**Hand-over after the visit: small table-top assembly robot**

The customer builds bench cells for electronics and small-parts assembly and buys robots from a catalogue. They need a four-axis SCARA arm that picks, places and presses parts in. We plan 3,000 a year. It sells in the middle of the market: cost matters, but accuracy and uptime sell it.

**Work**
- Reach 300 mm, stroke 150 mm, payload 4 kg including the gripper; presses down with 150 N.
- Trays stand all round: 250° of sweep at full reach, and in front as close as 120 mm to the first axis.
- Tool speed 3.5 m/s at full reach; lift 900 mm/s and tool rotation 2,500°/s, both together; one full turn each way.
- Repeatability ±0.02 mm.
- Two shifts for five years, about 20,000 hours, in dry rooms at 5 to 40 °C.

**Fit**
- Four M8 on a 120 mm square.
- At most 160 mm wide and 300 mm deep at the base, rear plug included; 650 mm high; 17 kg.
- Existing grippers clamp on a 16 h7 shaft with an 11 mm through-bore.
- Our present controller stays separate. It drives four 200 V servo motors of up to 400 W each, through one size 10 B plug at the rear.
- The user needs 15 wires, a Cat 5e line, two 6 mm air tubes and one 4 mm tube, from the rear to the moving arm.

**Safety and service**
- ISO 10218-1, together with the controller.
- The load stays up when power fails, and a person can free it by hand.
- People lean on these machines: 200 N sideways on the highest fixed part.
- Motors should come out without taking the arm off.

**Shop:** turning, milling, sheet metal, presses, welding, paint and assembly in house. Outside firms supply castings, forgings, extrusions, mouldings, heat treatment, plating, electronics, cables and drive parts.

# The design

**Holding 0.02 mm at 300 mm**

I split the reach into an inner link of 170 mm and an outer one of 130 mm. With the elbow folded to 142° the tool stands √(170² + 130² + 2·170·130·cos 142°) = 105 mm from the shoulder axis, inside the 120 mm asked for. A shoulder range of ±140° gives 280° of sweep.

An error of 0.02 mm at 300 mm is 14 seconds of arc. A good planetary gearbox with one minute of backlash would already cost 0.09 mm, so both joints get strain wave reducers, 50 to 1. Each has a crossed roller bearing that carries the arm directly. The 150 N press puts 150 × 0.3 = 45 N m of tilt on the shoulder's bearing.

In both, the flexspline is fixed to the motor's housing and the circular spline turns against it, so the motor turns 51 times per turn of the joint. At 460°/s the shoulder's 400 W motor runs at 3,910 rpm of its 4,500. At 680°/s the elbow's 150 W motor runs at 5,780 of 6,000. Together they move the tool at 0.30 × 8.0 + 0.13 × 11.9 = 3.9 m/s.

I want that speed within a tenth of a second. The payload alone is 4 × 0.3² = 0.36 kg m² about the shoulder, and I put the whole at about 0.8. That asks 0.8 × 8.0 / 0.1 = 64 N m, and nearer 100 with the elbow accelerating too. The motor gives 1.91 × 51 × 0.7 = 68 N m continuously at 2,000 rpm, less at full speed, and three times that for moments. The size 25 reducer allows 127 N m repeatedly, so the controller accelerates with no more. The elbow has 18 N m rated and 54 peak.

**One shaft that lifts and turns**

A roll motor riding on the lifted shaft would add 0.56 kg to every stroke, and its leads would travel 150 mm. I use a 16 mm ball screw spline instead: a screw nut and a spline nut turn in the outer arm and both motors stay still. The price is that the screw nut must also turn whenever the tool only rotates.

The lift motor drives its nut by a belt of 32 to 44 teeth. Without losses that gives 0.48 × 44/32 × 2π / 0.016 = 259 N; I count on 230. Lifting at 1,100 mm/s takes 5,670 rpm. Adding 3,000°/s of roll would need 6,360, which the motor can't do, so the controller slows one of them. At the brief's 900 mm/s and 2,500°/s it needs 5,210.

The roll needs 11.4 to 1, in two belt stages of 20 to 76 and 18 to 54 teeth. At the 14 N m peak the second belt pulls 14 / 0.0258 = 543 N. At 20 N per millimetre its 28 mm width is good for 560. That is the thinnest margin of the three belts, and a wider belt would make the arm deeper. The motor's threefold torque could pull 0.48 × 3 × 11.4 / 0.0258 = 636 N before losses, so the controller must hold the roll to 14 N m. The countershaft's larger bearing carries about 1.25 kN. If the roll averages a quarter of its top speed, that bearing lasts (10.1 / 1.25)³ million turns, or 23,000 hours.

**Getting the wires past two joints**

Motor leads, encoder lines and the user's lines make a bundle of 20 mm. Taking it through the joints needs hollow reducers and motors, or motors set beside their axes with another belt each. I take it over the top. A post behind the arm leans forward until its head stands over the shoulder axis, and a conduit arches from there to the elbow axis. Both ends sit in swivel glands, always 170 mm apart, so the conduit swings with the inner arm and doesn't flex. The harness inside twists by up to 140 + 142 = 282° over about 800 mm, or 353° a metre; the cable is rated for 360. That leaves only 2 %, so the life test must also show that the twist spreads evenly along the harness.

The post costs room. With the shoulder at 140° its corner comes to 47 mm from the inner arm's centreline. Straight flanks between the arm's round ends would stand at 54 mm there, so the arm is waisted to 84 mm. Folding both joints to the same side would also bring the outer arm into the post. The controller therefore allows 140° of shoulder only up to 70° of elbow, falling to 64° at 142°. At that last pair the lower stop collar still clears the foot rail by about 10 mm. With the power off, though, a hand can push the arm against the post. That is still open: the assessment to ISO 10218-1 must settle whether the post needs a buffer there.

**Castings, mouldings and sheet**

At 3,000 a year the base, post and both arms are gravity die cast in A356 and heat treated to T6. Milling them from solid would turn most of the metal into chips. Pressure die casting doesn't take the sand cores that the hollow base and post need. Seats are machined afterwards; the elbow reducer's seat and its motor flange's are bored in one set-up.

Covers that carry no load are moulded in PC-ABS with walls of 2 to 2.5 mm. Sheet parts and motor plates are laser cut steel, the post cap and nut plate are 6061 plate, and the motor flanges are turned from 6061. The larger pulleys and the pinion are cut from ready-toothed 7075 stock, so nobody cuts teeth. Motors, reducers, ball screw spline, belts, bearings, glands and connectors are bought.

**Building it and opening it again**

The shoulder motor, its flange and its reducer are joined on the bench, lowered into the base and bolted down. The outer arm is built up while it is open: spline nut, countershaft, roll and lift motors with their belts, then the shaft with its nut plate on two dowels. Elbow motor, flange and wave generator go in from above as one unit; the generator passes a 52 mm bore. The user panel stands on its own bracket and posts, so the cover lifts up over it with every lead still plugged in. The arms are then bolted together, and the harness is drawn through conduit and post last.

The lift belt runs round the shaft, so changing it means taking shaft and nut plate out.

**Check against the brief**

Reach, stroke and sweep are met at 300 mm, 150 mm and 280°; the near limit is 105 mm. The lift's hard stops lie 3 and 3.5 mm outside the stroke. The shaft's end starts 125.5 mm above the table, so the last 24.5 mm of stroke lie below it; to use them, the robot must stand on a plinth or the work must lie lower. The motors' speeds meet 3.5 m/s, and the lift and roll speeds together; the roll turns 360° each way. Acceleration with 4 kg is to be tested. The lift drive gives 230 N for the 150 N press; how far the arm bends under it is to be tested. So is repeatability, over 5 to 40 °C. A small gyro board in the outer arm lets the controller damp vibration.

Size is met: 140 mm over the rails, 271 mm deep with the plug on, 566 mm to the top of the conduit. Mass is estimated at 15 kg against 17, to be confirmed on the scales. Table holes, tool shaft, rear plug and user lines are as asked, and the motors are one of 400 W and three of 150 W.

Holding the load without power is to be tested. The lift brake holds 0.5 × 44/32 × 2π / 0.016 = 270 N against 43 N. But the roll has no brake, and the load tries to screw the shaft down with 43 × 0.016 / 2π = 0.11 N m. Only friction in the roll drive resists that. The roll motor must get a holding brake like the lift's, good for 0.5 × 11.4 = 5.7 N m; it makes the motor 34 mm longer and about 0.23 kg heavier. Cover and air tubes must make room for it, and the two brakes need 0.6 A of the controller's switched 24 V, now laid out for 0.5; whether the present controller has that to spare must be checked. A button on the panel frees the lift brake, also in an emergency stop. It needs the controller's 24 V, so with the mains off it would do nothing. For that case a release plug comes with the robot: a size 10 B hood on a box of sixteen AA alkaline cells, wired only to the poles of the button's circuit. It goes on the rear socket in place of the controller's cable. The cells give 16 × 1.5 = 24 V, and the brake's 7 W draw 7 / 24 = 0.29 A, which they can supply for many minutes where seconds are enough. So the load should come free by hand without mains too, with the other hand under it. The cells sag below 24 V under load, so the lowest voltage that still frees the brake has to be measured.

The 200 N push bends the post with about 13 MPa above its foot. It also twists it with up to 200 × 0.108 = 22 N m, and the post is a channel open at the back; that is to be tested. The three motors in the outer arm should come out with cover, panel and bracket unscrewed, which is to be tested with the conduit in place; for the shoulder motor the target is missed, because the joint must be parted. Its flange must bolt on from below, round a bore that the wave generator passes, so that the motor leaves through the base's underside once the robot is unbolted from its table; the casting has to be reworked for that. The 20,000 hours are covered by calculation for the countershaft's larger bearing only; reducers, belts and harness need a life test. Hard stops on three of the axes, brake release and earthing are there for ISO 10218-1, but the assessment with the controller is still to do. Cost is not worked out.

**A load that can still screw itself down**

Three things above are not in the model that follows: the roll motor's brake, the shoulder motor's way out and the release plug. The brake must be in before the robot is released, and before the cover's mould is ordered; the plug must be ready to go with the first robot; the shoulder motor's change must be in before the base's mould is ordered.

design.py (build123d, millimetres) builds the pieces and their assembly, and ends with product, the parts list, where each made piece names the folder of its shop programs. Its other words: bodies: what moves as one, the first standing still; joins: how the copies of a body hold; joints: a tree, each at 0 in the pose drawn; stops: copies that meet at the end of a range; loops: pins that close a linkage; couples: gears, screws, belts and cables; cables: drawn only; order: each copy with the way it comes from, and how far; show: about six seconds of the product at work; stands: false if it is held, hung or bolted down; mounted: what a wall, door or bench holds; in_place: wound, tied or threaded where it sits; yearly: how many are made in a year; spec: the ratings, loads, sizes and flows of such a product; drives: what moves each axis; tools: tool points with their payload; unit: two parts of one bought reducer or screw; tolerances: datums, sizes and fits that matter, by piece. Part 1 of 5:

FILE: design.py
"""Four-axis table-top SCARA robot: 300 mm reach, 150 mm stroke, 4 kg.

Heights are above the table. Pieces of an arm have x along that arm, from its joint.
"""
import math
from collections import namedtuple
from functools import cache

from build123d import *


UP, DOWN, FRONT, BACK = (0, 0, 1), (0, 0, -1), (0, -1, 0), (0, 1, 0)
ON_FLOOR = (Align.CENTER, Align.CENTER, Align.MIN)
PITCH = {3: 0.5, 4: 0.7, 5: 0.8, 8: 1.25}  # ISO metric coarse
CLEAR = {3: 3.4, 4: 4.5, 5: 5.5, 8: 9}  # ISO 273 medium
CLINCH = {3: (4.2, 6.3, 1.5), 4: (5.4, 7.9, 2)}  # self-clinching nuts: hole, body, height
LEAD_IN, EDGE_BREAK = 0.5, 0.4  # chamfers on seats and spigots, and on milled edges that a hand meets
STOCK, CORE_PRINT = 1, 18  # left on cast faces that are machined; length of a sand core's prints
EDGE_R, CAST_R, WINDOW_R = 2, 3, 5  # radii on the castings


def polar(radius, angle, centre=(0, 0)):
    return (centre[0] + radius * math.cos(math.radians(angle)), centre[1] + radius * math.sin(math.radians(angle)))


def bolt_circle(diameter, count, start=0, centre=(0, 0)):
    return [polar(diameter / 2, start + 360 * k / count, centre) for k in range(count)]


def both_sides(*points, flip=1):
    """Each point and its mirror image; flip is the coordinate that changes sign."""
    return [tuple(side * v if k == flip else v for k, v in enumerate(p)) for p in points for side in (1, -1)]


def level(z, points):
    return [(x, y, z) for x, y in points]


def upright(y, points):
    return [(x, y, z) for x, z in points]


def slope(degrees):
    return math.tan(math.radians(degrees))


# A pattern of holes: their mouths, the way the drill goes, size, depth, and "drill", "blind", "ream", "tap" or "tap through".
Holes = namedtuple("Holes", "at way d depth kind", defaults=["drill"])
Belt = namedtuple("Belt", "pitch teeth small large width z")  # z: the middle of its width


def pitch_radius(belt, teeth):
    return teeth * belt.pitch / (2 * math.pi)


def centres(belt):
    """Distance between the two pulleys of a taut belt."""
    r1, r2 = pitch_radius(belt, belt.small), pitch_radius(belt, belt.large)
    span = belt.teeth * belt.pitch / 2
    for _ in range(20):
        a = math.asin((r2 - r1) / span)
        span = (belt.teeth * belt.pitch - math.pi * (r1 + r2) - 2 * a * (r2 - r1)) / (2 * math.cos(a))
    return span


# ---------------------------------------------------------------- axes
INNER_LINK, OUTER_LINK, STROKE = 170, 130, 150
SHOULDER_RANGE, ELBOW_RANGE, ROLL_RANGE = 140, 142, 360
# Turned to the same side, the two joints share their room. These are the furthest pairs of shoulder and elbow angle that the controller allows, with straight lines between them
FOLD_LIMIT = [(SHOULDER_RANGE, 70), (80, 130), (64, ELBOW_RANGE)]
SHOULDER_POSE, ELBOW_POSE = -80, 117.6  # from the arm stretched straight ahead
ELBOW, QUILL = (INNER_LINK, 0), (OUTER_LINK, 0)

# ---------------------------------------------------------------- bought drives
Servo = namedtuple("Servo", "square corner flange length encoder pilot circle screw screws shaft reach key end_screw brake", defaults=[0])
LARGE_SERVO = Servo(60, 80, 7, 103, 22, 50, 70, 5, 4, 14, 30, 5, 5)  # 400 W, 60 mm frame
SMALL_SERVO = Servo(40, 54, 5, 81, 20, 30, 46, 4, 2, 8, 30, 3, 3)  # 150 W, 40 mm frame
BELT_SERVO = SMALL_SERVO._replace(reach=25, end_screw=0)  # its shaft has a shoulder for a pulley
BRAKED_SERVO = BELT_SERVO._replace(reach=18, brake=34)  # a holding brake lies between motor and encoder; its short shaft ends above the large counter pulley
PILOT_H, SHAFT_SHOULDER, KEY_PROUD, PLUG = 2.5, 5, 0.4, (9, 12, 14)
Reducer = namedtuple("Reducer", "ratio od ring_h spline_d spline_h pitch_d ring_circle spline_circle screw sink brim_seal spline_seal gap servo")
SHOULDER_GEAR = Reducer(50, 110, 19.5, 85, 10, 63.5, 100, 77, 4, 7, 90, 67, 13, LARGE_SERVO)  # hat type, size 25
ELBOW_GEAR = Reducer(50, 90, 17.5, 70, 8.5, 50.8, 82, 63, 3, 3.5, 73, 54, 16, SMALL_SERVO)  # hat type, size 20
RING_SCREWS, SPLINE_SCREWS, RING_START = 12, 16, 15
CORD, GROOVE_W, GROOVE_H, GENERATOR_WEB = 1.5, 2, 1.15, 2.5  # O-rings are squeezed 23 %
SHOULDER_MOTOR_SEAL, ELBOW_MOTOR_SEAL = 54, 34  # bores of the O-rings under the motors' flanges
REGISTER_D, REGISTER_H, FLANGE_SCREWS = 88, 2, bolt_circle(SHOULDER_GEAR.ring_circle, 2)  # the H7 register and two M3 holes in the rigid ring of the shoulder reducer
# A hat's diaphragm warps by up to 0.2 as the wave goes round. Each housing bears on the rigid ring alone, outside the diaphragm, and is relieved inside that ring.
HAT_T, HAT_RELIEF = 0.6, 1.5
SHOULDER_RELIEF_D, ELBOW_RELIEF_D = (gear.spline_d + 0.2 for gear in (SHOULDER_GEAR, ELBOW_GEAR))

# ---------------------------------------------------------------- base
BASE_FRONT, BASE_REAR, BASE_WALL = -58.5, 132.5, 6
BASE_UNDER, DECK_Z, BLOCK_Z, BLOCK_Y = 4, 132, 142.5, 57.5
BASE_ROWS = [(-12, 50.1), (4, 50.3), (20, 50.7), (36, 51.7), (52, 53.2), (68, 54.8), (84, 56.4), (100, 57.8), (116, 58.5), (132, 58.5), (148, 58.5)]  # height, half width
RAIL_ROOT, RAIL_IN, RAIL_OUT, RAIL_H, RAIL_FRONT, RAIL_REAR = 44, 53, 70, 11, -29.5, 131
GUARD_Y, GUARD_HALF, BLOCK_DRAFT, RAIL_DRAFT = 49, 31, 1, 1.2
TABLE_SQUARE, TABLE_FRONT = 120, -10  # four M8 on 120 x 120
TABLE_ROWS, BOLT_SEAT_W, BOLT_SEAT_Z = (TABLE_FRONT, TABLE_FRONT + TABLE_SQUARE), 17, 10.7
SEAT_Z, SEAT_UNDER, MOTOR_WAY, FLANGE_T = 113, 101, 84, 11
SHOULDER_Z, SEAT_D = SEAT_Z + FLANGE_T, SHOULDER_GEAR.od + 0.05  # the reducer's ring slips into the seat
# The motor flange clears the seat. Its spigot, a narrow rim turned in one chucking with the motor's pilot bore, centres the motor on the reducer within 0.02.
FLANGE_D, SPIGOT_D, SPIGOT_H, FLANGE_SINK = SHOULDER_GEAR.od - 0.2, REGISTER_D - 0.01, REGISTER_H - 0.5, 4
FLANGE_FACE = FLANGE_T - SHOULDER_GEAR.gap  # the motor's face: on a boss under the flange, which keeps its screws' holes blind
FRAME_T, FLOOR_LIP, FLOOR_LIP_Z, HATCH_FRAME = 10, 12.5, 11, 8.5  # rims round the rear, bottom and front openings
LIP_BOSS_W, LIP_BOSS_Z, LIP_BOSS_DRAFT = 12, 18, 10  # the bottom rim is little thicker than the wall, and has a boss over each screw
ROOF_T, POST_BOSS_T, CABLE_WAY_W = 7, 9, 28
REAR_WINDOW, HATCH_WINDOW = (39, 49), (40, 56)  # half widths below and above; width and height
HATCH_W, HATCH_H, HATCH_R, HATCH_Z, HATCH_Y, HATCH_GAP, HATCH_T = 54.4, 83.4, 4, 62.8, -48.5, 0.8, 3
HATCH_WALL, NOTCH_R = 2.4, 4.6
HATCH_SCREWS = both_sides((18, HATCH_Z + 36.3), (18, HATCH_Z - 36.3), flip=0)
MARK_D, MARK_H = 1.5, 6
SKIN_T, PANEL_T, SHEET_PLAY, CAST_PLAY = 1.5, 2, 0.5, 0.8  # play round a painted sheet, and round a cast edge
BOTTOM_HALF, BOTTOM_REAR = 47.5, 128
BOTTOM_SCREWS = both_sides((35, -33.5), (43, 40), (43, 112), flip=0)
REAR_SCREWS = both_sides((45, 14), (49, 73), (52, 135), flip=0)
FOOT_Z, FOOT_T, FOOT_HALF, FOOT_FRONT, FOOT_R = 133, 5, 29.5, 86, 6.5  # the post's foot, sunk so that the arm passes over its screws
FOOT_SCREWS = both_sides((23, 98), (23, 122), flip=0)

# ---------------------------------------------------------------- connector plate: places are x and z
MAIN_AT, MAIN_FLANGE, MAIN_BODY, MAIN_CUT, MAIN_INSERT = (0, 113), (93, 43), (73, 42), (60, 35), (57, 34)  # rectangular connector, size 10 B
MAIN_SCREWS = both_sides((41.5, MAIN_AT[1] + 16), (41.5, MAIN_AT[1] - 16), flip=0)
REAR_DSUB, REAR_LAN, REAR_EARTH = (-14, 46), (21, 46), (-35, 74)
REAR_AIR_6, REAR_AIR_4 = [(-24, 21), (0, 21)], (23, 21)
DSUB_LOCKS, DSUB_CUT = 33.3, (27, 10.4)  # D-sub, shell A, mounted from behind
RELIEF_D, RELIEF_DEPTH = 12, 3  # in the base, behind the main socket's upper nuts
INSERT_ROOM, INSERT_ROOM_DEPTH = (66, 36), 6  # in the base, behind its insert

# ---------------------------------------------------------------- harness clamps, one on the connector plate and one on the bracket
BUNDLE_D, WRAP_T, WRAP_L, TIE_W, TIE_T, TIE_YS = 20, 2, 15, 4.8, 1.2, (-4.4, 4.4)
CLAMP_SIZE, CLAMP_NECK, CLAMP_SCREWS, STANDOFF_D = (18, 32), 12, (-11, 11), 4.2
REAR_CLAMP_Z, REAR_STANDOFF, ARM_CLAMP_UP, ARM_STANDOFF = 79, 14, 123, 22  # where each stands, and its standoffs' length
BUNDLE_OFF = SKIN_T + WRAP_T + BUNDLE_D / 2  # from the standoffs' ends to the middle of the harness

# ---------------------------------------------------------------- post
POST_HALF, POST_FRONT, POST_BACK, POST_TOP, CAP_T = 15.5, 86.5, 129, 398.5, 5
KNEE_Z, KNEE_R, NECK_ANGLE = 326, 40, 10.5  # the front turns into the neck's underside
NOSE_Y, NOSE_R, HEAD_R, HEAD_Z, HEAD_END = -21, 25, 23.5, 382.5, 60
SPINE_Z, SPINE_R, SPINE_ANGLE = 336.5, 77, 35.5  # the seat of the cover turns into its slope
POST_LAYERS = [(0, 0, 0), (4, 0.2, 0.5), (8, 0.6, 1.8), (11, 1.5, 3.8), (13.3, 3, 6.3), (14.8, 5, 9), (15.5, 7, 11.5)]  # x, set-back of front and of nose
DUCT_LAYERS = [(0, 4, 4), (6, 4.3, 4.9), (9.5, 5.4, 7.2), (11.4, 7.2, 10.4), (12, 9.5, 14)]
FLARE_ROWS = [(345, -4, 14), (349, -11, 16.2), (356, -16.5, 16.7), (364, -19.3, 17.2), (370, -20.8, 18), (376, -21.4, 19.7), (382, -21.6, 22.4)]  # z, front, half width
CHEEK_END = (22, 34)
GUSSET_Y, GUSSET_HALF, GUSSET_TOP = 120, 18, 155
CAP_END, CAP_BEVEL, CAP_SCREWS = 48.5, 2.5, both_sides((16.3, 28), (15.6, 41), flip=0)
POST_COVER_T, POST_COVER_Z, POST_SCREW_Z, POST_SCREW_DOWN = 2.5, 143.2, 148, 7
BLISTER_WALL, BLISTER_R = 2, 1.3  # the radius in their inside corners; the corner opposite has one wall more
SPINE_RUN = (POST_TOP - CAP_T - SPINE_Z) / math.sin(math.radians(SPINE_ANGLE))
SPINE_WAY = Vector(0, -math.cos(math.radians(SPINE_ANGLE)), math.sin(math.radians(SPINE_ANGLE)))
SPINE_OUT = Vector(0, SPINE_WAY.Z, -SPINE_WAY.Y)
SPINE_TOP = Vector(0, POST_BACK, SPINE_Z) + SPINE_WAY * SPINE_RUN
SPINE = Plane(SPINE_TOP, x_dir=(-1, 0, 0), z_dir=SPINE_OUT)  # y runs up the slope

# ---------------------------------------------------------------- conduit, nominal size 25, in M32 x 1.5 swivel glands
CONDUIT_D, CONDUIT_ROOT, CONDUIT_BORE, RIB_PITCH, CONDUIT_TOP = 31.5, 27.5, 24.5, 6.2, 566
ARCH_R = INNER_LINK / 2
ARCH_Z = CONDUIT_TOP - CONDUIT_D / 2 - ARCH_R
GLAND_THREAD, GLAND_PITCH, GLAND_HEX, GLAND_NUT_D, GLAND_NECK, GLAND_H, GLAND_SEAT = 32, 1.5, 46, 47.5, 12, 38, 20

# ---------------------------------------------------------------- inner arm
ARM_Z, ARM_TOP, ARM_R1, ARM_R2, WAIST_R = 144, 181, 58, 48, 300  # the waist that clears the post
ARM_DECK, ARM_SKIN, ARM_WALL, CAP_INSET, GREASE_ROOM = 163, 7, 8, 4.5, 2
TOP_CAP_END, LOW_CAP_START, LOW_CAP_Z = 73, 75, 148
TOP_CAP_SCREWS, LOW_CAP_SCREWS = [(0, 0), (60, 0)], [(96, 0), ELBOW]
RING_RELIEF, SHOULDER_RELIEF_R = 0.5, 56  # milled over both reducers' outer rings, for a running gap of 1
TOP_FLAT, LOW_FLAT = (42, 105, 0.5), (73, 123, 1.2)  # shallow flats across the arm: from, to, depth
SHOULDER_STOP, STOP_R, STOP_ANGLE = (66, 0), 55, 21  # the stop screws strike about 2 and 3 degrees past the ranges
ELBOW_STOPS = [polar(STOP_R, 180 + side * STOP_ANGLE, ELBOW) for side in (1, -1)]
SHOULDER_OUT = SHOULDER_Z + SHOULDER_GEAR.ring_h + SHOULDER_GEAR.spline_h

# ---------------------------------------------------------------- outer arm
TUB_Z, SEAM_Z, COVER_TOP, TUB_WALL, TUB_STEP, TUB_STEP_H = 198.5, 240, 399, 5, 34.5, 4
Plan = namedtuple("Plan", "nose nose_r corner corner_r")
SEAM_PLAN, TOP_PLAN = Plan(130, 46, -8.4, 42), Plan(133, 35.5, -7, 31)  # centres along x, and radii
CORNER_Y, FLANK_R = 12.7, 330
BOSS_D, BOSS_Z, ELBOW_Z, STOP_RIB_Z = 95, 182, 199, 190.5
ELBOW_OUT = ELBOW_Z - ELBOW_GEAR.ring_h - ELBOW_GEAR.spline_h
FLOOR_Z, PAD_Z, BORE_WEB, PILLAR_DRAFT = 207, 208, 4, 1.5
COVER_SCREWS, RECESS_W, RECESS_Z = both_sides((3, 52.3), (128.5, 43.7)), 10, 229
COVER_WALL, SCOOP_AT, SCOOP_R = 2.5, (212, 437.5), 121
TURRET_TOP, TURRET_STEP, TURRET_D, TURRET_NECK, TURRET_HOLE, TURRET_DRAFT, TURRET_BLEND = 395.5, 385.5, 45.5, 43, 34, 2, 4
BACK_LEAN = math.degrees(math.atan2(TOP_PLAN.corner - TOP_PLAN.corner_r - SEAM_PLAN.corner + SEAM_PLAN.corner_r, COVER_TOP - SEAM_Z))
BACK_FACE = Plane((SEAM_PLAN.corner - SEAM_PLAN.corner_r, 0, SEAM_Z), x_dir=(0, -1, 0), z_dir=(-1, 0, slope(BACK_LEAN)))  # y runs up the cover
# The cover is gated under the back of its rim. The vestige, 0.5 proud at most, lies in a pocket in the arm's rim, behind which the seam stays shut
GATE_W, GATE_REACH, GATE_POCKET_R, GATE_POCKET_H = 12, 1.5, 7, 0.6
GATE_POCKET = both_sides((BACK_FACE.origin.X + GATE_REACH + 0.5 - GATE_POCKET_R, GATE_W / 2 - 2))  # the centres of its round ends
BACK_SCREWS_M4, BACK_SCREWS_M3 = [15], [92, 142]  # up from the seam
BRACKET_W, BRACKET_R, BRACKET_SCREWS, ARM_EARTH = 22, 2, bolt_circle(84, 12)[5:8:2], 66
HOUSING_Z, HOUSING_BOSS_D, HOUSING_BOSS_Z, HOUSING_WALL, HOUSING_REAR_R = 182.3, 42.6, 168.3, 2, 62.5
HOUSING_R, HOUSING_DRAFT, EAR_W, EAR_T, HOUSING_LIP, HOUSING_MARK = 1, 1.5, 9, 2.5, 0.8, (1, 0.5)  # the mark in its nose: width, depth
HOUSING_SIDE = [(160, 20), (146, 32.5), (136, 32.5), (132, 39), (69, 39), (65, 33), (40, 33)]
HOUSING_SCREWS = both_sides((141.5, 37.5), (60, 38))

# ---------------------------------------------------------------- elbow motor flange
# Motor, flange and wave generator are screwed together on the bench. They go in and come out from above, through an H7 bore that the generator passes, and the joint stays shut.
ELBOW_BORE, ELBOW_PAD_Z, ELBOW_FLANGE_D, ELBOW_FLANGE_W = 52, 210, 72, 41  # its flats let it rise past the other two motors
ELBOW_MOTOR_Z = ELBOW_Z + ELBOW_GEAR.gap
ELBOW_FLANGE_T, ELBOW_FLAT_Z, ELBOW_FLANGE_SCREWS = ELBOW_MOTOR_Z - ELBOW_PAD_Z, -0.5, both_sides((6.5, 31), (-6.5, 31))
ELBOW_SPIGOT_D, ELBOW_SPIGOT_L, ELBOW_SPIGOT_SEAL, ELBOW_SEAL_Z = ELBOW_BORE - 0.02, 8.5, 49, -5.5  # an O-ring round the spigot keeps the grease in
ELBOW_WAY_OUT = (37, 11)  # up until the generator clears its bore, then back from under the other motors' plugs

# ---------------------------------------------------------------- user panel
# It stands on the bracket and two posts, metal on metal. The cover only surrounds it, and lifts off over it with every lead left in place.
PANEL_Z, PANEL_INSET, PANEL_END = POST_TOP - PANEL_T, 3.5, 92
PANEL_FRONT_SCREWS, PANEL_REAR_SCREWS = both_sides((83, 33)), both_sides((-10, 31))
TOP_AIR_6, TOP_AIR_4, LAMP_AT = [(43, 27.5), (65.5, 27.5)], (22, 29), (41, 0)
TOP_DSUB, TOP_LAN, BUTTON_AT, PANEL_EARTH = (84.5, 0), (66, 4.5), (72.5, -25.5), (22, -37)  # socket and button hang in front of the lift motor

# ---------------------------------------------------------------- ball screw spline 16 x 16, and its collars
SHAFT_D, SHAFT_BORE, SHAFT_L, SHAFT_Z, LEAD = 16, 11, 330, 125.5, 16
COLLAR_D, COLLAR_H, COLLAR_SLIT, COLLAR_SCREW_X, COLLAR_SEAT = 30, 10, 1.5, 11.5, 3.5
COLLAR_ZS = [155, SHAFT_Z + SHAFT_L - COLLAR_H]
NUT_RING_D, NUT_FLANGE_D, NUT_FLANGE_T, NUT_CIRCLE = 48, 64, 6, 56
SPLINE_SEAT, SPLINE_END, SPLINE_FACE, SPLINE_D, SPLINE_CIRCLE = 227.5, 168.5, 215.5, 28, 35
OVERTRAVEL, BUFFER_T = 3, 2  # past the full stroke, before the upper collar meets the buffer on the screw nut
SCREW_FACE, SCREW_END, SCREW_D, SCREW_CIRCLE = 254, COLLAR_ZS[1] - STROKE - OVERTRAVEL - BUFFER_T, 32, 24
LIFT_STOPS = [-STROKE - OVERTRAVEL, SPLINE_END - COLLAR_ZS[0] - COLLAR_H]
NUT_PLATE_Z, NUT_PLATE_T, NUT_PILLARS = 266.5, 10, [(166.5, 0), *both_sides((116, 36.5))]
NUT_DOWELS, DOWEL_D, DOWEL_L, DOWEL_FIT = [(165, 9), (106, 37.5)], 4, 12, 0.02  # tight in the arm and free in the plate, they set the screw nut on the spline nut's axis
POST_HEX, POST_STUD, LIFT_POST_L, PANEL_POST_L = 7, 8, 50, PANEL_Z - NUT_PLATE_Z - NUT_PLATE_T  # hexagon posts M4

# ---------------------------------------------------------------- belt drives
# All three belts are 3GT, good for 20 N a millimetre of width. Each is wide enough for its drive's peak, and each span is set to over half of that pull, so that none goes slack.
# Pull at the rated and the peak load, what the belt is good for, and the set tension:
#   lift, 9 wide: 31 and 94 N of 180; set to 50 N, which puts 100 N on the motor's shaft, 11 from its face
#   upper roll, 9 wide, 6.5 teeth in mesh: 45 and 129 N of 180; set to 70 N, which puts 119 N on the motor's shaft, 11 from its face
#   lower roll, 28 wide, 7.1 teeth in mesh: 190 and 543 N of 560; set to 290 N by two tension screws
LIFT_BELT = Belt(3, 98, 32, 44, 9, 256)
ROLL_BELT_1, ROLL_BELT_2 = Belt(3, 87, 20, 76, 9, 242), Belt(3, 74, 18, 54, 28, 201)
LIFT_ANGLE, ROLL_ANGLE_1, ROLL_ANGLE_2 = 16, -51, 12  # from each small pulley to its large one
LIFT_MOTOR = polar(-centres(LIFT_BELT), LIFT_ANGLE, QUILL)
COUNTER = polar(-centres(ROLL_BELT_2), ROLL_ANGLE_2, QUILL)
ROLL_MOTOR = polar(-centres(ROLL_BELT_1), ROLL_ANGLE_1, COUNTER)
TOOTH_H, TOOTH_TIP_R, TOOTH_FLANK_R, TOOTH_ROOT_R = 1.14, 0.85, 1.52, 0.25  # the 3GT tooth, which every pulley has as its groove
TOOTH_LINE, BELT_BACK, TOOTH_PLAY = 0.38, 0.88, 0.01  # the pitch line over a pulley's rim, the belt's back over that line, and a tooth's play in its groove
PULLEY_FACE, PULLEY_RIM, PULLEY_HUB, PULLEY_HUB_D = 10, 1, 5.5, 19
MOTOR_PLATE_T, SLOT_PLAY = 4, 3
LIFT_PLATE_Z, ROLL_PLATE_Z = (belt.z + PULLEY_FACE / 2 + PULLEY_RIM + SHAFT_SHOULDER - MOTOR_PLATE_T for belt in (LIFT_BELT, ROLL_BELT_1))
LIFT_EARS, ROLL_EARS = [(-27.5, -17), (-12.5, 26.5)], both_sides((27, 17), flip=0)  # from the motor's axis
LIFT_PILLAR, LIFT_POST = ((LIFT_MOTOR[0] + x, LIFT_MOTOR[1] + y) for x, y in LIFT_EARS)
ROLL_PILLARS = [(ROLL_MOTOR[0] + x, ROLL_MOTOR[1] + y) for x, y in ROLL_EARS]
LIFT_POST_Z = LIFT_PLATE_Z - LIFT_POST_L
PINION_FOOT, PINION_TOP = (ROLL_BELT_2.z + side * (ROLL_BELT_2.width + 1) / 2 for side in (-1, 1))
PINION_BORE, PINION_FIT, PINION_SEAT_BAND = 10, 0.04, [-0.006, 0.003]  # H7/x6: this press fit alone carries the roll's torque, warm too
PEG_FIT, PEG_BAND = 0.03, [-0.011, 0.001]  # H7/s7: the peg of the pinion's lower flange in the countershaft
PINION_FLANGE_D, PINION_PEG, PINION_PEG_L, ABUTMENT_D, ABUTMENT_H = 21, 6, 6, 17, 0.5
# The countershaft runs in a 6301 and a 6201. With the belts as set they bear 1.25 kN (C 10.1, C0 4.15) and 0.76 kN (C 7.3, C0 3.1), and 5 % more at the peak torque.
# The 6301 lasts 530 million turns: 23 000 h of pick and place, in which the roll averages a quarter of its top speed.
Bearing = namedtuple("Bearing", "od width inner lip z")  # inner and lip: the radii at which the two rings' faces end
BEARING_BORE, BEARING_SLEEVE = 12, 6.5
LOW_BEARING = Bearing(37, 12, 9.8, 15.5, PINION_TOP + PULLEY_RIM + ABUTMENT_H)
SLEEVE_Z = LOW_BEARING.z + LOW_BEARING.width
TOP_BEARING = Bearing(32, 10, 9.2, 13.7, SLEEVE_Z + BEARING_SLEEVE)
SHIM_Z, SHIM_T, HUB_L = TOP_BEARING.z + TOP_BEARING.width, 1, 14
HUB_Z, HUB_TOP, COUNTER_TOP = SHIM_Z + SHIM_T, SHIM_Z + SHIM_T + HUB_L, SHIM_Z + SHIM_T + HUB_L - 0.5  # the end screw draws hub and inner rings tight on the shaft's collar
KEY_W, KEY_L, KEY_IN_SHAFT, KEY_IN_HUB, KEY_Z = 4, 12, 2.5, 1.8, HUB_Z + 6.5  # DIN 6885 A
HOLDER_D, HOLDER_SIZE, HOLDER_T, HOLDER_TOP, HOLDER_EARS = 38, (42, 58), 23, SHIM_Z, both_sides((5, 22), (14.5, 22))  # x runs along the lower belt
TUNNEL_TOP = LOW_BEARING.z - ABUTMENT_H
HOLDER_PLAY, HOLDER_BEVEL = 2, 3.5  # the cones of the tension screws rise against a bevel under its front, and push it away from the spline nut
TENSION_SCREWS, TENSION_D, TENSION_L, TENSION_TIP = both_sides((21.5, 25.5)), 5, 12, 1.25
CLIP_T, CLIP_GROOVE_D, CLIP_GROOVE_W = 1.2, 33.7, 1.3  # DIN 472 32
CLIP_GROOVE_Z = TOP_BEARING.z - CLIP_GROOVE_W
BELT_WAY, BELT_WAY_TOP = (11, 28), SPLINE_FACE + 1.5  # through the arm's floor: its radii round the pinion and round the spline nut's pulley

# ---------------------------------------------------------------- gyro board
BOARD_AT, BOARD_SIZE, BOARD_R, BOARD_T, BOARD_LIFT = (85.5, 0), (24, 56), 2, 1.6, 4
BOARD_HOLES, BOARD_PLUG = both_sides((7.5, 23.5), (-7.5, 23.5)), (-7.5, 0)
BOARD_Z = NUT_PLATE_Z + NUT_PLATE_T + BOARD_LIFT
BOARD_SCREWS = [(BOARD_AT[0] + x, BOARD_AT[1] + y) for x, y in BOARD_HOLES]


# ---------------------------------------------------------------- hole patterns, shared with the machine programs
def ring_points(gear, centre=(0, 0)):
    return bolt_circle(gear.ring_circle, RING_SCREWS, RING_START, centre)


def spline_points(gear, centre=(0, 0)):
    return bolt_circle(gear.spline_circle, SPLINE_SCREWS, 0, centre)


def servo_points(servo, centre=(0, 0)):
    return bolt_circle(servo.circle, servo.screws, 45, centre)


def holder_points(points):
    """Places on the bearing holder, as they lie in the outer arm."""
    return [polar(y, ROLL_ANGLE_2 + 90, polar(x, ROLL_ANGLE_2, COUNTER)) for x, y in points]


def back_points(heights, depth=0):
    return [tuple(BACK_FACE.from_local_coords((0, h, -depth))) for h in heights]


BASE_HOLES = {
    "reducer": Holes(level(SEAT_Z, ring_points(SHOULDER_GEAR)), DOWN, 4, 8, "tap"),
    "post": Holes(level(FOOT_Z, FOOT_SCREWS), DOWN, 5, 9, "tap through"),
    "table": Holes(level(0, both_sides(*((TABLE_SQUARE / 2, y) for y in TABLE_ROWS), flip=0)), UP, CLEAR[8], RAIL_H + 0.5),
    "reference": Holes(level(0, [(TABLE_SQUARE / 2, 20), (TABLE_SQUARE / 2, 80)]), UP, 6, 5, "ream"),
    "bottom plate": Holes(level(BASE_UNDER + SKIN_T, BOTTOM_SCREWS), UP, 4, 8, "tap"),
    "connector plate": Holes(upright(BASE_REAR, REAR_SCREWS), FRONT, 4, 7.2, "tap"),
    "hatch": Holes(upright(HATCH_Y, HATCH_SCREWS), BACK, 4, 8.5, "tap through"),
}
POST_HOLES = {
    "foot": Holes(level(FOOT_Z, FOOT_SCREWS), UP, CLEAR[5], FOOT_T + 0.5),
    "cap": Holes(level(POST_TOP - CAP_T, CAP_SCREWS), DOWN, 3, 6, "tap"),
    "cover foot": Holes([(0, POST_BACK, POST_SCREW_Z)], FRONT, 4, 6, "tap through"),
    "cover head": Holes([tuple(SPINE_TOP - SPINE_WAY * POST_SCREW_DOWN)], tuple(-SPINE_OUT), 4, 7, "tap through"),
}
FLANGE_HOLES = {
    "reducer": Holes(level(0, ring_points(SHOULDER_GEAR)), UP, CLEAR[4], FLANGE_T),
    "motor": Holes(level(FLANGE_FACE, servo_points(LARGE_SERVO)), UP, 5, 8.2, "tap"),
    "flange screw": Holes(level(FLANGE_SINK, FLANGE_SCREWS), UP, CLEAR[3], FLANGE_T - FLANGE_SINK),
}
FLANGE_SINKS = Holes(level(0, FLANGE_SCREWS), UP, 6, FLANGE_SINK)
ELBOW_FLANGE_HOLES = {
    "arm": Holes(level(ELBOW_FLANGE_T, ELBOW_FLANGE_SCREWS), DOWN, CLEAR[4], ELBOW_FLANGE_T),
    "motor": Holes(level(ELBOW_FLANGE_T, servo_points(SMALL_SERVO)), DOWN, 4, 6.1, "tap"),
}
INNER_HOLES = {
    "shoulder": Holes(level(ARM_DECK, spline_points(SHOULDER_GEAR)), DOWN, CLEAR[4], ARM_DECK - SHOULDER_OUT),
    "elbow": Holes(level(ELBOW_OUT, spline_points(ELBOW_GEAR, ELBOW)), DOWN, CLEAR[3], ELBOW_OUT - ARM_DECK),
    "top cap": Holes(level(ARM_TOP - SKIN_T, TOP_CAP_SCREWS), DOWN, 4, 8, "tap"),
    "elbow stops": Holes(level(ARM_TOP, ELBOW_STOPS), DOWN, 8, 12, "tap"),
    "lower cap": Holes(level(LOW_CAP_Z, LOW_CAP_SCREWS), UP, 4, 8, "tap"),
    "shoulder stop": Holes(level(ARM_Z, [SHOULDER_STOP]), UP, 8, 12, "tap"),
}
OUTER_HOLES = {
    "reducer": Holes(level(ELBOW_Z, ring_points(ELBOW_GEAR)), UP, 3, FLOOR_Z - ELBOW_Z + 1.6, "tap"),
    "housing": Holes(level(TUB_Z, HOUSING_SCREWS), UP, 3, 6.4, "tap"),
    "stop": Holes(level(STOP_RIB_Z, [(STOP_R, 0)]), UP, 8, 12, "tap"),
    "cover": Holes(level(SEAM_Z, COVER_SCREWS), DOWN, CLEAR[4], SEAM_Z - RECESS_Z),
    "tension": Holes(level(TUB_Z, holder_points(TENSION_SCREWS)), UP, TENSION_D, PAD_Z + STOCK - TUB_Z, "tap through"),
    "elbow flange": Holes(level(ELBOW_PAD_Z, ELBOW_FLANGE_SCREWS), DOWN, 4, 6.1, "tap"),  # blind, over the grease
    "spline nut": Holes(level(SPLINE_SEAT, bolt_circle(NUT_CIRCLE, 6, 30, QUILL)), DOWN, 4, 7.1, "tap"),
    "bracket": Holes(level(SEAM_Z, BRACKET_SCREWS), DOWN, 4, 9.2, "tap"),
    "roll plate": Holes(level(ROLL_PLATE_Z, ROLL_PILLARS), DOWN, 4, 9.2, "tap"),
    "lift plate": Holes(level(LIFT_PLATE_Z, [LIFT_PILLAR]), DOWN, 4, 9.2, "tap"),
    "lift post": Holes(level(LIFT_POST_Z, [LIFT_POST]), DOWN, 4, POST_STUD + 1.1, "tap"),
    "nut plate": Holes(level(NUT_PLATE_Z, NUT_PILLARS), DOWN, 4, 7.2, "tap"),
    "dowel": Holes(level(NUT_PLATE_Z, NUT_DOWELS), DOWN, DOWEL_D - DOWEL_FIT, DOWEL_L / 2, "ream"),
}
COVER_HOLES = {
    "lower": Holes(back_points(BACK_SCREWS_M4), tuple(-BACK_FACE.z_dir), CLEAR[4], COVER_WALL + 0.5),
    "upper": Holes(back_points(BACK_SCREWS_M3), tuple(-BACK_FACE.z_dir), CLEAR[3], COVER_WALL + 0.5),
}
BRACKET_HOLES = {
    "lower": Holes(back_points(BACK_SCREWS_M4, COVER_WALL), tuple(-BACK_FACE.z_dir), CLINCH[4][0], PANEL_T),
    "upper": Holes(back_points(BACK_SCREWS_M3, COVER_WALL), tuple(-BACK_FACE.z_dir), CLINCH[3][0], PANEL_T),
    "earth": Holes(back_points([ARM_EARTH], COVER_WALL), tuple(-BACK_FACE.z_dir), 4, PANEL_T),
    "standoff": Holes(back_points([ARM_CLAMP_UP + y for y in CLAMP_SCREWS], COVER_WALL), tuple(-BACK_FACE.z_dir), STANDOFF_D, PANEL_T),
    "panel": Holes(level(PANEL_Z, PANEL_REAR_SCREWS), DOWN, CLINCH[4][0], PANEL_T),
}
NUT_PLATE_HOLES = {
    "pillars": Holes(level(NUT_PLATE_T, NUT_PILLARS), DOWN, CLEAR[4], NUT_PLATE_T),
    "screw nut": Holes(level(NUT_PLATE_T, bolt_circle(NUT_CIRCLE, 6, 30, QUILL)), DOWN, 4, NUT_PLATE_T, "tap through"),
    "board": Holes(level(NUT_PLATE_T, BOARD_SCREWS), DOWN, 3, NUT_PLATE_T, "tap through"),
    "post": Holes(level(NUT_PLATE_T, PANEL_FRONT_SCREWS), DOWN, 4, NUT_PLATE_T, "tap through"),
    "dowel": Holes(level(NUT_PLATE_T, NUT_DOWELS), DOWN, DOWEL_D + DOWEL_FIT, NUT_PLATE_T + 1, "ream"),
}
MOTOR_HOLES = Holes(level(MOTOR_PLATE_T, servo_points(SMALL_SERVO)), DOWN, 4, MOTOR_PLATE_T, "tap through")
HOLDER_HOLES = Holes(level(PAD_Z, HOLDER_EARS), UP, 4, 10.8, "tap")
COUNTER_HOLES = {"flange": Holes([(0, 0, PINION_FOOT)], UP, PINION_PEG, PINION_PEG_L + 0.5, "ream"), "end screw": Holes([(0, 0, COUNTER_TOP)], DOWN, 4, 9.2, "tap")}
PANEL_HOLES = Holes(level(PANEL_T, [PANEL_EARTH]), DOWN, 4, PANEL_T)
CONNECTOR_HOLES = {
    "main": Holes(level(PANEL_T, MAIN_SCREWS), DOWN, CLINCH[4][0], PANEL_T),
    "earth": Holes(level(PANEL_T, [REAR_EARTH]), DOWN, 4, PANEL_T, "tap through"),
    "standoff": Holes(level(PANEL_T, [(0, REAR_CLAMP_Z + y) for y in CLAMP_SCREWS]), DOWN, STANDOFF_D, PANEL_T),
}
COLLAR_HOLES = {
    "shank": Holes([(COLLAR_SCREW_X, COLLAR_SEAT, COLLAR_H / 2)], FRONT, CLEAR[3], COLLAR_SEAT),
    "clamp": Holes([(COLLAR_SCREW_X, 0, COLLAR_H / 2)], FRONT, 3, 10.5, "tap through"),
}
CAP_HOLES = Holes(level(CAP_T, CAP_SCREWS), DOWN, CLEAR[3], CAP_T)
CAP_SINK = 6.9  # for ISO 10642 M3


# ---------------------------------------------------------------- features that many pieces use
def turned(*profile):
    """A solid of revolution about z, from (radius, z) corners."""
    return Solid.revolve(Face(Wire.make_polygon([(r, 0, z) for r, z in profile])), 360, Axis.Z)


def drill_size(holes):
    return round({"tap": holes.d - PITCH.get(holes.d, 0), "ream": holes.d - 0.2}.get(holes.kind.split()[0], holes.d), 1)


def drill_depth(holes):
    """How deep the drill's full diameter goes."""
    return holes.depth + {"tap": 1.6 * PITCH.get(holes.d, 0), "ream": 1}.get(holes.kind, 0)


def seats(holes, above=0):
    """A place on each hole's axis, so far above its mouth, with z pointing out."""
    return [Plane(Vector(p) - Vector(holes.way) * above, z_dir=-Vector(holes.way)).location for p in holes.at]


def drill(*patterns):
    """Cuts the holes from the part that is being built; blind ones end in the drill's point."""
    cutters = []
    for holes in patterns:
        r, core, deep = holes.d / 2, drill_size(holes) / 2, drill_depth(holes)
        end = [(0, -deep - core * slope(20))] if holes.kind in ("tap", "ream", "blind") else [(0, -deep)]
        pilot = [(core, -holes.depth), (core, -deep)] if deep > holes.depth else []
        cutter = turned((0, 0.01), (r, 0.01), (r, -holes.depth), *pilot, *end)
        cutters += [place * cutter for place in seats(holes)]
    add(cutters, mode=Mode.SUBTRACT)


def seat_bore(centre, d, mouth, floor):
    """A bore with a lead-in at its mouth."""
    out = math.copysign(1, mouth - floor)
    r = d / 2
    return Pos(*centre) * turned((0, floor), (r, floor), (r, mouth - out * LEAD_IN), (r + LEAD_IN, mouth), (r + LEAD_IN, mouth + out * 0.01), (0, mouth + out * 0.01))


def cone(centre, d, tip, root, draft=2, edge=0):
    """A drafted boss or pocket: d across at its tip, wider toward its root; edge: the radius round its tip."""
    body = Pos(*centre) * turned((0, tip), (d / 2, tip), (d / 2 + abs(root - tip) * slope(draft), root), (0, root))
    return body.fillet(edge, body.edges().filter_by(GeomType.CIRCLE).sort_by_distance((*centre, tip))[:1]) if edge else body


def rod(d, z0, z1, centre=(0, 0)):
    return cone(centre, d, z0, z1, 0)


def flats(part, axis, *places):
    """The flat faces square to an axis, at these places along it."""
    return [f for f in part.faces().filter_by(axis) if any(abs(f.center().dot(axis.direction) - at) < 0.01 for at in places)]


def prism(outline, start, end, draft=0):
    """An outline, drawn out from one height to another, leaning in by the draft."""
    face = Pos(0, 0, start) * outline.face()
    if not draft:
        return Solid.extrude(face, (0, 0, end - start))
    return Solid.extrude_taper(face if face.normal_at().Z * (end - start) > 0 else -face, (0, 0, end - start), draft)


def across(profile, half, draft=0):
    """A side profile (y, z), drawn out to both sides of the middle plane."""
    if not draft:
        return Plane.YZ * prism(profile, -half, half)
    side = Plane.YZ * prism(profile, 0, half, draft)
    return side.fuse(side.mirror(Plane.YZ))


def outline(corners, radius=0):
    """A polygon with round corners; a corner may bring its own radius."""
    with BuildSketch(mode=Mode.PRIVATE) as sketch:
        Polygon(*[c[:2] for c in corners], align=None)
        for c in corners:
            if r := (c[2] if len(c) > 2 else radius):
                fillet(sketch.vertices().sort_by_distance((*c[:2], 0))[0], r)
    return sketch.face() if sketch.face().normal_at().Z > 0 else -sketch.face()


def oblong(x0, x1, y0, y1, radius=0):
    return outline([(x0, y0), (x1, y0), (x1, y1), (x0, y1)], radius)


def window(centre, size, radius=2):
    return oblong(centre[0] - size[0] / 2, centre[0] + size[0] / 2, centre[1] - size[1] / 2, centre[1] + size[1] / 2, radius)


def hull(a, ra, b, rb):
    """Two circles and the tangents that join them."""
    way, spread = math.degrees(math.atan2(b[1] - a[1], b[0] - a[0])), math.degrees(math.acos((ra - rb) / math.dist(a, b)))
    near, far = [polar(ra, way + k, a) for k in (spread, 180, -spread)], [polar(rb, way + k, b) for k in (-spread, 0, spread)]
    return Face(Wire([Edge.make_three_point_arc(*near), Edge.make_line(near[-1], far[0]), Edge.make_three_point_arc(*far), Edge.make_line(far[-1], near[0])]))


def meet(a, ra, b, rb):
    """The point at ra from a and rb from b, left of the way from a to b."""
    way = (b - a).normalized()
    s = (ra**2 - rb**2 + (b - a).length ** 2) / (2 * (b - a).length)
    return a + way * s + Vector(-way.Y, way.X) * math.sqrt(ra**2 - s**2)


def flipped(p):
    return Vector(p.X, -p.Y)


# ================================================================ base
def base_plan(half, inset=0, rear=BASE_REAR + 10):
    """Round at the front, straight at the sides."""
    r, y = half - inset, BASE_FRONT + half
    return Face(Wire([Edge.make_three_point_arc((-r, y), (0, y - r), (r, y)), *Wire.make_polygon([(r, y), (r, rear), (-r, rear), (-r, y)], close=False).edges()]))


@cache
def base_body(inset=0):
    return Solid.make_loft([Pos(0, 0, z) * base_plan(half, inset).outer_wire() for z, half in BASE_ROWS])


def hatch_plan(grow=0):
    return oblong(-HATCH_W / 2 - grow, HATCH_W / 2 + grow, HATCH_Z - HATCH_H / 2 - grow, HATCH_Z + HATCH_H / 2 + grow, HATCH_R + grow)


def foot_plan(grow=0):
    return oblong(-FOOT_HALF - grow, FOOT_HALF + grow, FOOT_FRONT - grow, POST_BACK + grow, FOOT_R + grow)


def bottom_plan(grow=0):
    plan = base_plan(BASE_ROWS[1][1], BASE_ROWS[1][1] - BOTTOM_HALF - grow, BOTTOM_REAR + grow)
    return plan.fillet_2d(6.5 + grow, plan.vertices().group_by(Axis.Y)[-1])


def lip_boss(x, y, front, rear):
    """Takes a screw of the bottom plate. Near the front or the rear wall it runs into that wall, so that no fin of sand stands between them."""
    w = LIP_BOSS_W
    plan = oblong(x - w, x + w, front - w if y - front < w else y - w / 2, rear + w if rear - y < w else y + w / 2)
    boss = prism(plan, LIP_BOSS_Z, FLOOR_LIP_Z - 1, -LIP_BOSS_DRAFT)
    return boss.fillet(EDGE_R, boss.edges().group_by(Axis.Z)[-1].filter_by(Axis.X))

@cache
def base_room():
    """The hollow of the base with its five openings, as the sand core leaves it."""
    front, rear, roof, under_post = HATCH_Y + HATCH_FRAME, BASE_REAR - FRAME_T, BLOCK_Z - ROOF_T, FOOT_Z - POST_BOSS_T
    step, seat, mouth, above = BLOCK_Y + ROOF_T, SEAT_D / 2 - STOCK, SEAT_D / 2 + LEAD_IN, BLOCK_Z + CORE_PRINT
    with BuildPart() as room:
        add(across(outline([(front, FLOOR_LIP_Z, 0), (rear, FLOOR_LIP_Z, 0), (rear, roof), (step, roof), (step, under_post, 0), (MOTOR_WAY / 2, under_post, 0), (MOTOR_WAY / 2, SEAT_UNDER, 0),
                            (front, SEAT_UNDER, 0)], CAST_R), RAIL_OUT))
        add(base_body(BASE_WALL), mode=Mode.INTERSECT)
        add(rod(SHOULDER_GEAR.od + 2 * BASE_WALL, SEAT_UNDER, BLOCK_Z), mode=Mode.SUBTRACT)  # cup of the reducer
        add(prism(oblong(-FOOT_HALF - ROOF_T, FOOT_HALF + ROOF_T, FOOT_FRONT - BASE_WALL, BASE_REAR, WINDOW_R), under_post, BLOCK_Z), mode=Mode.SUBTRACT)  # boss of the post
        add([lip_boss(*at, front, rear) for at in BOTTOM_SCREWS], mode=Mode.SUBTRACT)
        add(turned((0, SEAT_UNDER - 1), (MOTOR_WAY / 2, SEAT_UNDER - 1), (MOTOR_WAY / 2, SEAT_Z + STOCK), (seat, SEAT_Z + STOCK),
                   (seat, DECK_Z - STOCK - LEAD_IN), (mouth, DECK_Z), (mouth, above), (0, above)))  # the seat, with its lead-in
        add(prism(oblong(-CABLE_WAY_W / 2, CABLE_WAY_W / 2, FOOT_FRONT + BASE_WALL, rear, WINDOW_R), under_post - 1, BLOCK_Z))
        add(prism(foot_plan(CAST_PLAY - STOCK), FOOT_Z + STOCK, above))
        add(prism(base_plan(BASE_ROWS[1][1], FLOOR_LIP, rear) & oblong(-RAIL_OUT, RAIL_OUT, front, BASE_REAR), 0, LIP_BOSS_Z + 1))
        add(prism(oblong(-RAIL_IN, RAIL_IN, BASE_FRONT - 5, BASE_REAR + CORE_PRINT), -CORE_PRINT, BASE_UNDER))  # relief between the rails
        low, high = REAR_WINDOW
        add(Plane.XZ * prism(outline([(-low, FRAME_T), (low, FRAME_T), (high, under_post), (-high, under_post)], WINDOW_R), -BASE_REAR - CORE_PRINT, 1 - rear))
        add(Plane.XZ * prism(window((0, HATCH_Z), HATCH_WINDOW, WINDOW_R), -front - 1.5, -HATCH_Y + 2))
        add(Plane.XZ * prism(hatch_plan(HATCH_GAP), -HATCH_Y + STOCK, -BASE_FRONT + CORE_PRINT))
    return room.part


def base_rail():
    low, high = -STOCK - 0.5, RAIL_H + 0.5
    rail = Plane.YZ * prism(outline([(RAIL_FRONT - 0.5, low, 0), (RAIL_REAR + 0.5, low, 0), (RAIL_REAR + 0.5, high), (RAIL_FRONT - 0.5, high)], CAST_R), RAIL_ROOT, RAIL_OUT, RAIL_DRAFT)
    return rail.fillet(EDGE_R, [e for e in rail.faces().sort_by(Axis.X)[-1].edges() if e.center().Z > 0])


def runs_along(edges, z):
    """The long edges that lie at about this height."""
    return [e for e in edges if abs(e.center().Z - z) < 1.5 and e.bounding_box().size.Z < 2 and e.bounding_box().size.Y > 10]


@cache
def base_outside():
    front, rear, low = BASE_FRONT - 10, BASE_REAR + 2 * STOCK, -3 * STOCK
    with BuildPart() as base:
        add(base_body())
        add(across(outline([(front, low), (rear, low), (rear, BLOCK_Z), (BLOCK_Y, BLOCK_Z), (BLOCK_Y, DECK_Z), (front, DECK_Z)]), RAIL_OUT, BLOCK_DRAFT), mode=Mode.INTERSECT)
        fillet([e for z in (DECK_Z, BLOCK_Z) for e in runs_along(base.edges(), z) if abs(e.center().X) > 5], EDGE_R)
        add(across(oblong(GUARD_Y, BLOCK_Y + 3, DECK_Z - 3, BLOCK_Z - 0.5), GUARD_HALF, 1.5))  # guard behind the ring
        add([base_rail(), base_rail().mirror(Plane.YZ)])
        fillet([e for e in runs_along(base.edges(), RAIL_H) if abs(e.center().X) < RAIL_IN - 1], EDGE_R)
        bolt_seats = [Plane.YZ * prism(oblong(y - BOLT_SEAT_W / 2, y + BOLT_SEAT_W / 2, BOLT_SEAT_Z, RAIL_H + 2), RAIL_IN - 0.2, RAIL_OUT + 1, -RAIL_DRAFT) for y in TABLE_ROWS]
        add(bolt_seats + [seat.mirror(Plane.YZ) for seat in bolt_seats], mode=Mode.SUBTRACT)
    return base.part


def sole_plan():
    wider = (RAIL_OUT - RAIL_IN) * slope(RAIL_DRAFT)
    return outline([(RAIL_IN, RAIL_FRONT - wider), (RAIL_OUT, RAIL_FRONT, EDGE_R), (RAIL_OUT, RAIL_REAR, EDGE_R), (RAIL_IN, RAIL_REAR + wider)])


def block_top(x):
    return BLOCK_Z - abs(x) * slope(BLOCK_DRAFT)


def rear_face_plan():
    """The rear face's outline in x and z."""
    side = [*((half, z, 0) for z, half in BASE_ROWS if BASE_UNDER <= z < DECK_Z), (-BASE_FRONT, block_top(BASE_FRONT), EDGE_R)]
    return outline([*side, (0, BLOCK_Z), *((-x, z, r) for x, z, r in side[::-1])])


def insert_room_plan():
    return window(MAIN_AT, INSERT_ROOM, 6.5)


def make_base():
    with BuildPart() as base:
        add(base_outside())
        add(base_room(), mode=Mode.SUBTRACT)
        split(bisect_by=Plane.XY)  # soles of the rails
        split(bisect_by=Plane.XZ.offset(-BASE_REAR))  # seat of the connector plate
        extrude(Pos(0, 0, BASE_UNDER + SKIN_T) * bottom_plan(SHEET_PLAY), SKIN_T + 1, dir=DOWN, mode=Mode.SUBTRACT)
        with BuildSketch(Plane.XY.offset(SEAT_Z)):
            Circle(SEAT_D / 2)
        extrude(amount=BLOCK_Z - SEAT_Z + 1, mode=Mode.SUBTRACT)
        extrude(Pos(0, 0, FOOT_Z) * foot_plan(CAST_PLAY), BLOCK_Z - FOOT_Z + 1, dir=UP, mode=Mode.SUBTRACT)
        with BuildSketch(Plane.XZ.offset(-HATCH_Y)):
            add(hatch_plan(HATCH_GAP))
        extrude(amount=2 * STOCK, dir=FRONT, mode=Mode.SUBTRACT)
        with BuildSketch(Plane.XZ.offset(-BASE_REAR)):
            with Locations(*MAIN_SCREWS[:2]):
                Circle(RELIEF_D / 2)
        extrude(amount=RELIEF_DEPTH, dir=FRONT, mode=Mode.SUBTRACT)
        with BuildSketch(Plane.XZ.offset(-BASE_REAR)):
            add(insert_room_plan())
        extrude(amount=INSERT_ROOM_DEPTH, dir=FRONT, mode=Mode.SUBTRACT)
        with BuildSketch(Plane.XY.offset(DECK_Z - MARK_H)):  # origin marks
            with Locations((BASE_FRONT, 0), (-BASE_FRONT, 0)):
                Circle(MARK_D / 2)
        extrude(amount=MARK_H + 1, mode=Mode.SUBTRACT)
        outlines = [face.outer_wire() for face in flats(base, Axis.Z, 0) + flats(base, Axis.Y, BASE_REAR)]
        rebate = [wire for face in flats(base, Axis.Z, BASE_UNDER) for wire in face.inner_wires()]
        pocket = [e for e in base.edges() if e.center().Z > BLOCK_Z - 1 and 0 < abs(e.center().X) < FOOT_HALF + 1 and FOOT_FRONT - 1 < e.center().Y < POST_BACK + 1]
        chamfer([e for wire in outlines + rebate for e in wire.edges()] + pocket, EDGE_BREAK)
        drill(*BASE_HOLES.values())
    return base.part


def hatch_notches(grow=0):
    """Open pockets for the screw heads."""
    r = NOTCH_R + grow
    return [oblong(x - r, x + r, *sorted((z - math.copysign(r, z - HATCH_Z), z + math.copysign(20, z - HATCH_Z))), r - 0.1) for x, z in HATCH_SCREWS]


def make_hatch():
    (screw_x, screw_z), notch = HATCH_SCREWS[0], NOTCH_R + HATCH_WALL
    half, top, neck, shoulder = HATCH_W / 2 - HATCH_WALL, HATCH_H / 2 - HATCH_WALL, screw_x - notch, screw_z - HATCH_Z - notch
    quarter = [(half, shoulder), (neck, shoulder), (neck, top)]
    upper = quarter + [(-x, z) for x, z in reversed(quarter)]
    hollow = outline([(x, HATCH_Z + z) for x, z in upper + [(-x, -z) for x, z in upper]], EDGE_R)
    with BuildPart() as hatch:
        add(Plane.XZ * prism(hatch_plan(), -HATCH_Y, -BASE_FRONT + 2, 1))
        add(base_body(), mode=Mode.INTERSECT)
        add((Plane.XZ * prism(hollow, -HATCH_Y - 0.1, -BASE_FRONT, 1.5)) & base_body(HATCH_WALL), mode=Mode.SUBTRACT)
        add([Plane.XZ * prism(notch, -HATCH_Y + HATCH_T, -BASE_FRONT + 1, -1) for notch in hatch_notches()], mode=Mode.SUBTRACT)
        drill(Holes(upright(HATCH_Y, HATCH_SCREWS), FRONT, CLEAR[4], HATCH_T))
    return hatch.part


def plate(plan, thickness, *tapped):
    with BuildPart() as sheet:
        extrude(plan, thickness, dir=UP)
        if tapped:
            drill(*tapped)
    return sheet.part


def pierced(plan, *holes):
    """A flat outline less round holes: (diameter, places), ..."""
    with BuildSketch(mode=Mode.PRIVATE) as sketch:
        add(plan)
        for d, places in holes:
            with Locations(*places):
                Circle(d / 2, mode=Mode.SUBTRACT)
    return sketch.face()


def bottom_plate_plan():
    return pierced(bottom_plan(), (CLEAR[4], BOTTOM_SCREWS))


def make_bottom_plate():
    return plate(bottom_plate_plan(), SKIN_T)


def connector_plate_plan():
    edge = outline([(-49.5, 6), (49.5, 6), (56.5, 100, 0), (56.5, 140.5), (-56.5, 140.5), (-56.5, 100, 0)], 3)
    plan = (edge - window(MAIN_AT, MAIN_CUT) - window(REAR_DSUB, DSUB_CUT)).face()
    locks = [(REAR_DSUB[0] + side * DSUB_LOCKS / 2, REAR_DSUB[1]) for side in (1, -1)]
    return pierced(plan, (CLEAR[4], REAR_SCREWS), (CLEAR[3], locks), (14 + SHEET_PLAY, REAR_AIR_6), (12 + SHEET_PLAY, [REAR_AIR_4]), (20 + SHEET_PLAY, [REAR_LAN]))


def make_connector_plate():
    return plate(connector_plate_plan(), PANEL_T, *CONNECTOR_HOLES.values())


def motor_flange_outside():
    """From the spigot's end to the motor's face."""
    r, s, t, boss, c = FLANGE_D / 2, SPIGOT_D / 2, FLANGE_T, LARGE_SERVO.corner / 2, LEAD_IN
    return [(s - 0.3, t + SPIGOT_H), (s, t + SPIGOT_H - 0.3), (s, t), (r - c, t), (r, t - c), (r, 2 * c), (r - 2 * c, 0), (boss, 0), (boss, FLANGE_FACE)]


def motor_flange_inside():
    """From the spigot's end, through the relief under the diaphragm, to the motor's face."""
    relief, floor, bore, c = SHOULDER_RELIEF_D / 2, FLANGE_T - HAT_RELIEF, LARGE_SERVO.pilot / 2, LEAD_IN
    return [(relief, FLANGE_T + SPIGOT_H), (relief, floor), (bore + c, floor), (bore, floor - c), (bore, FLANGE_FACE + c), (bore + c, FLANGE_FACE)]


def make_motor_flange():
    with BuildPart() as flange:
        with BuildSketch(Plane.XZ):
            Polygon(*motor_flange_outside()[::-1], *motor_flange_inside(), align=None)
        revolve(axis=Axis.Z)
        add(seal_groove(SHOULDER_MOTOR_SEAL, FLANGE_FACE, 1), mode=Mode.SUBTRACT)
        drill(FLANGE_SINKS)
        drill(*FLANGE_HOLES.values())
    return flange.part


def clamp_plate_plan():
    """Notched for two ties."""
    (w, length), n = CLAMP_SIZE, TIE_W / 2 + 0.2
    side = [(w / 2, -length / 2, 3), *(corner for y in TIE_YS for corner in ((w / 2, y - n), (CLAMP_NECK / 2, y - n, 0), (CLAMP_NECK / 2, y + n, 0), (w / 2, y + n))), (w / 2, length / 2, 3)]
    return pierced(outline([*side, *((-x, y, *r) for x, y, *r in side[::-1])], 1), (CLEAR[3], [(0, y) for y in CLAMP_SCREWS]))


def make_harness_plate():
    return plate(clamp_plate_plan(), SKIN_T)


# ================================================================ post
def post_profile(front, nose):
    """The side view, with its front and its nose set back; the back is cut off later."""
    rise, y0, y1 = slope(NECK_ANGLE), POST_FRONT + front, NOSE_Y + nose
    under = lambda y: KNEE_Z + (POST_FRONT - y) * rise + front * math.hypot(1, rise)
    return outline([(y0, FOOT_Z - 20), (150, FOOT_Z - 20), (150, POST_TOP + 20), (y1, POST_TOP + 20), (y1, under(y1), NOSE_R - nose / 2), (y0, under(y0), KNEE_R + front)])


def post_loft(layers, ruled=False):
    side = Solid.make_loft([Plane.YZ.offset(x) * post_profile(front, nose).outer_wire() for x, front, nose in layers], ruled)
    return side.fuse(side.mirror(Plane.YZ))


def spine_profile(grow=0, low=FOOT_Z - STOCK, high=POST_TOP - CAP_T + STOCK):
    """All that lies in front of the cover's seat."""
    corner_z = SPINE_Z + grow * slope((90 - SPINE_ANGLE) / 2)
    back = POST_BACK + grow
    return outline([(-40, low), (back, low), (back, corner_z, SPINE_R + grow), (back - (high - corner_z) / slope(SPINE_ANGLE), high), (-40, high)])


def head_plan(inset=0, end=HEAD_END):
    """Round over the shoulder axis, narrowing toward the back."""
    r, lean = HEAD_R - inset, 5
    x, y = polar(r, lean)
    tail = x - (end - y) * slope(lean)
    return Face(Wire([Edge.make_three_point_arc((-x, y), (0, -r), (x, y)), *Wire.make_polygon([(x, y), (tail, end), (-tail, end), (-x, y)], close=False).edges()]))


def flare_section(z, front, half):
    """The cheeks under the head; they slope back into the neck."""
    y, (end, rear) = front + half, CHEEK_END
    sides = Wire.make_polygon([(half, y), (half - 0.3, end), (8, rear), (-8, rear), (0.3 - half, end), (-half, y)], close=False)
    return Pos(0, 0, z) * Wire([Edge.make_three_point_arc((-half, y), (0, front), (half, y)), *sides.edges()])


@cache
def post_room():
    """The cable duct, open to the back and at both ends."""
    with BuildPart() as room:
        add(post_loft(DUCT_LAYERS, ruled=True))
        add(turned((0, 366), (9, 366), (17, HEAD_Z + 2), (17, POST_TOP + 20), (0, POST_TOP + 20)))
        add(prism(oblong(-20, 20, POST_BACK - 6, POST_BACK), FOOT_Z - STOCK, POST_SCREW_Z + 7), mode=Mode.SUBTRACT)  # bridges for the cover's screws
        add(SPINE * prism(oblong(-20, 20, -2 * POST_SCREW_DOWN, 4), -7, 0) & across(spine_profile(), 30), mode=Mode.SUBTRACT)
    return room.part
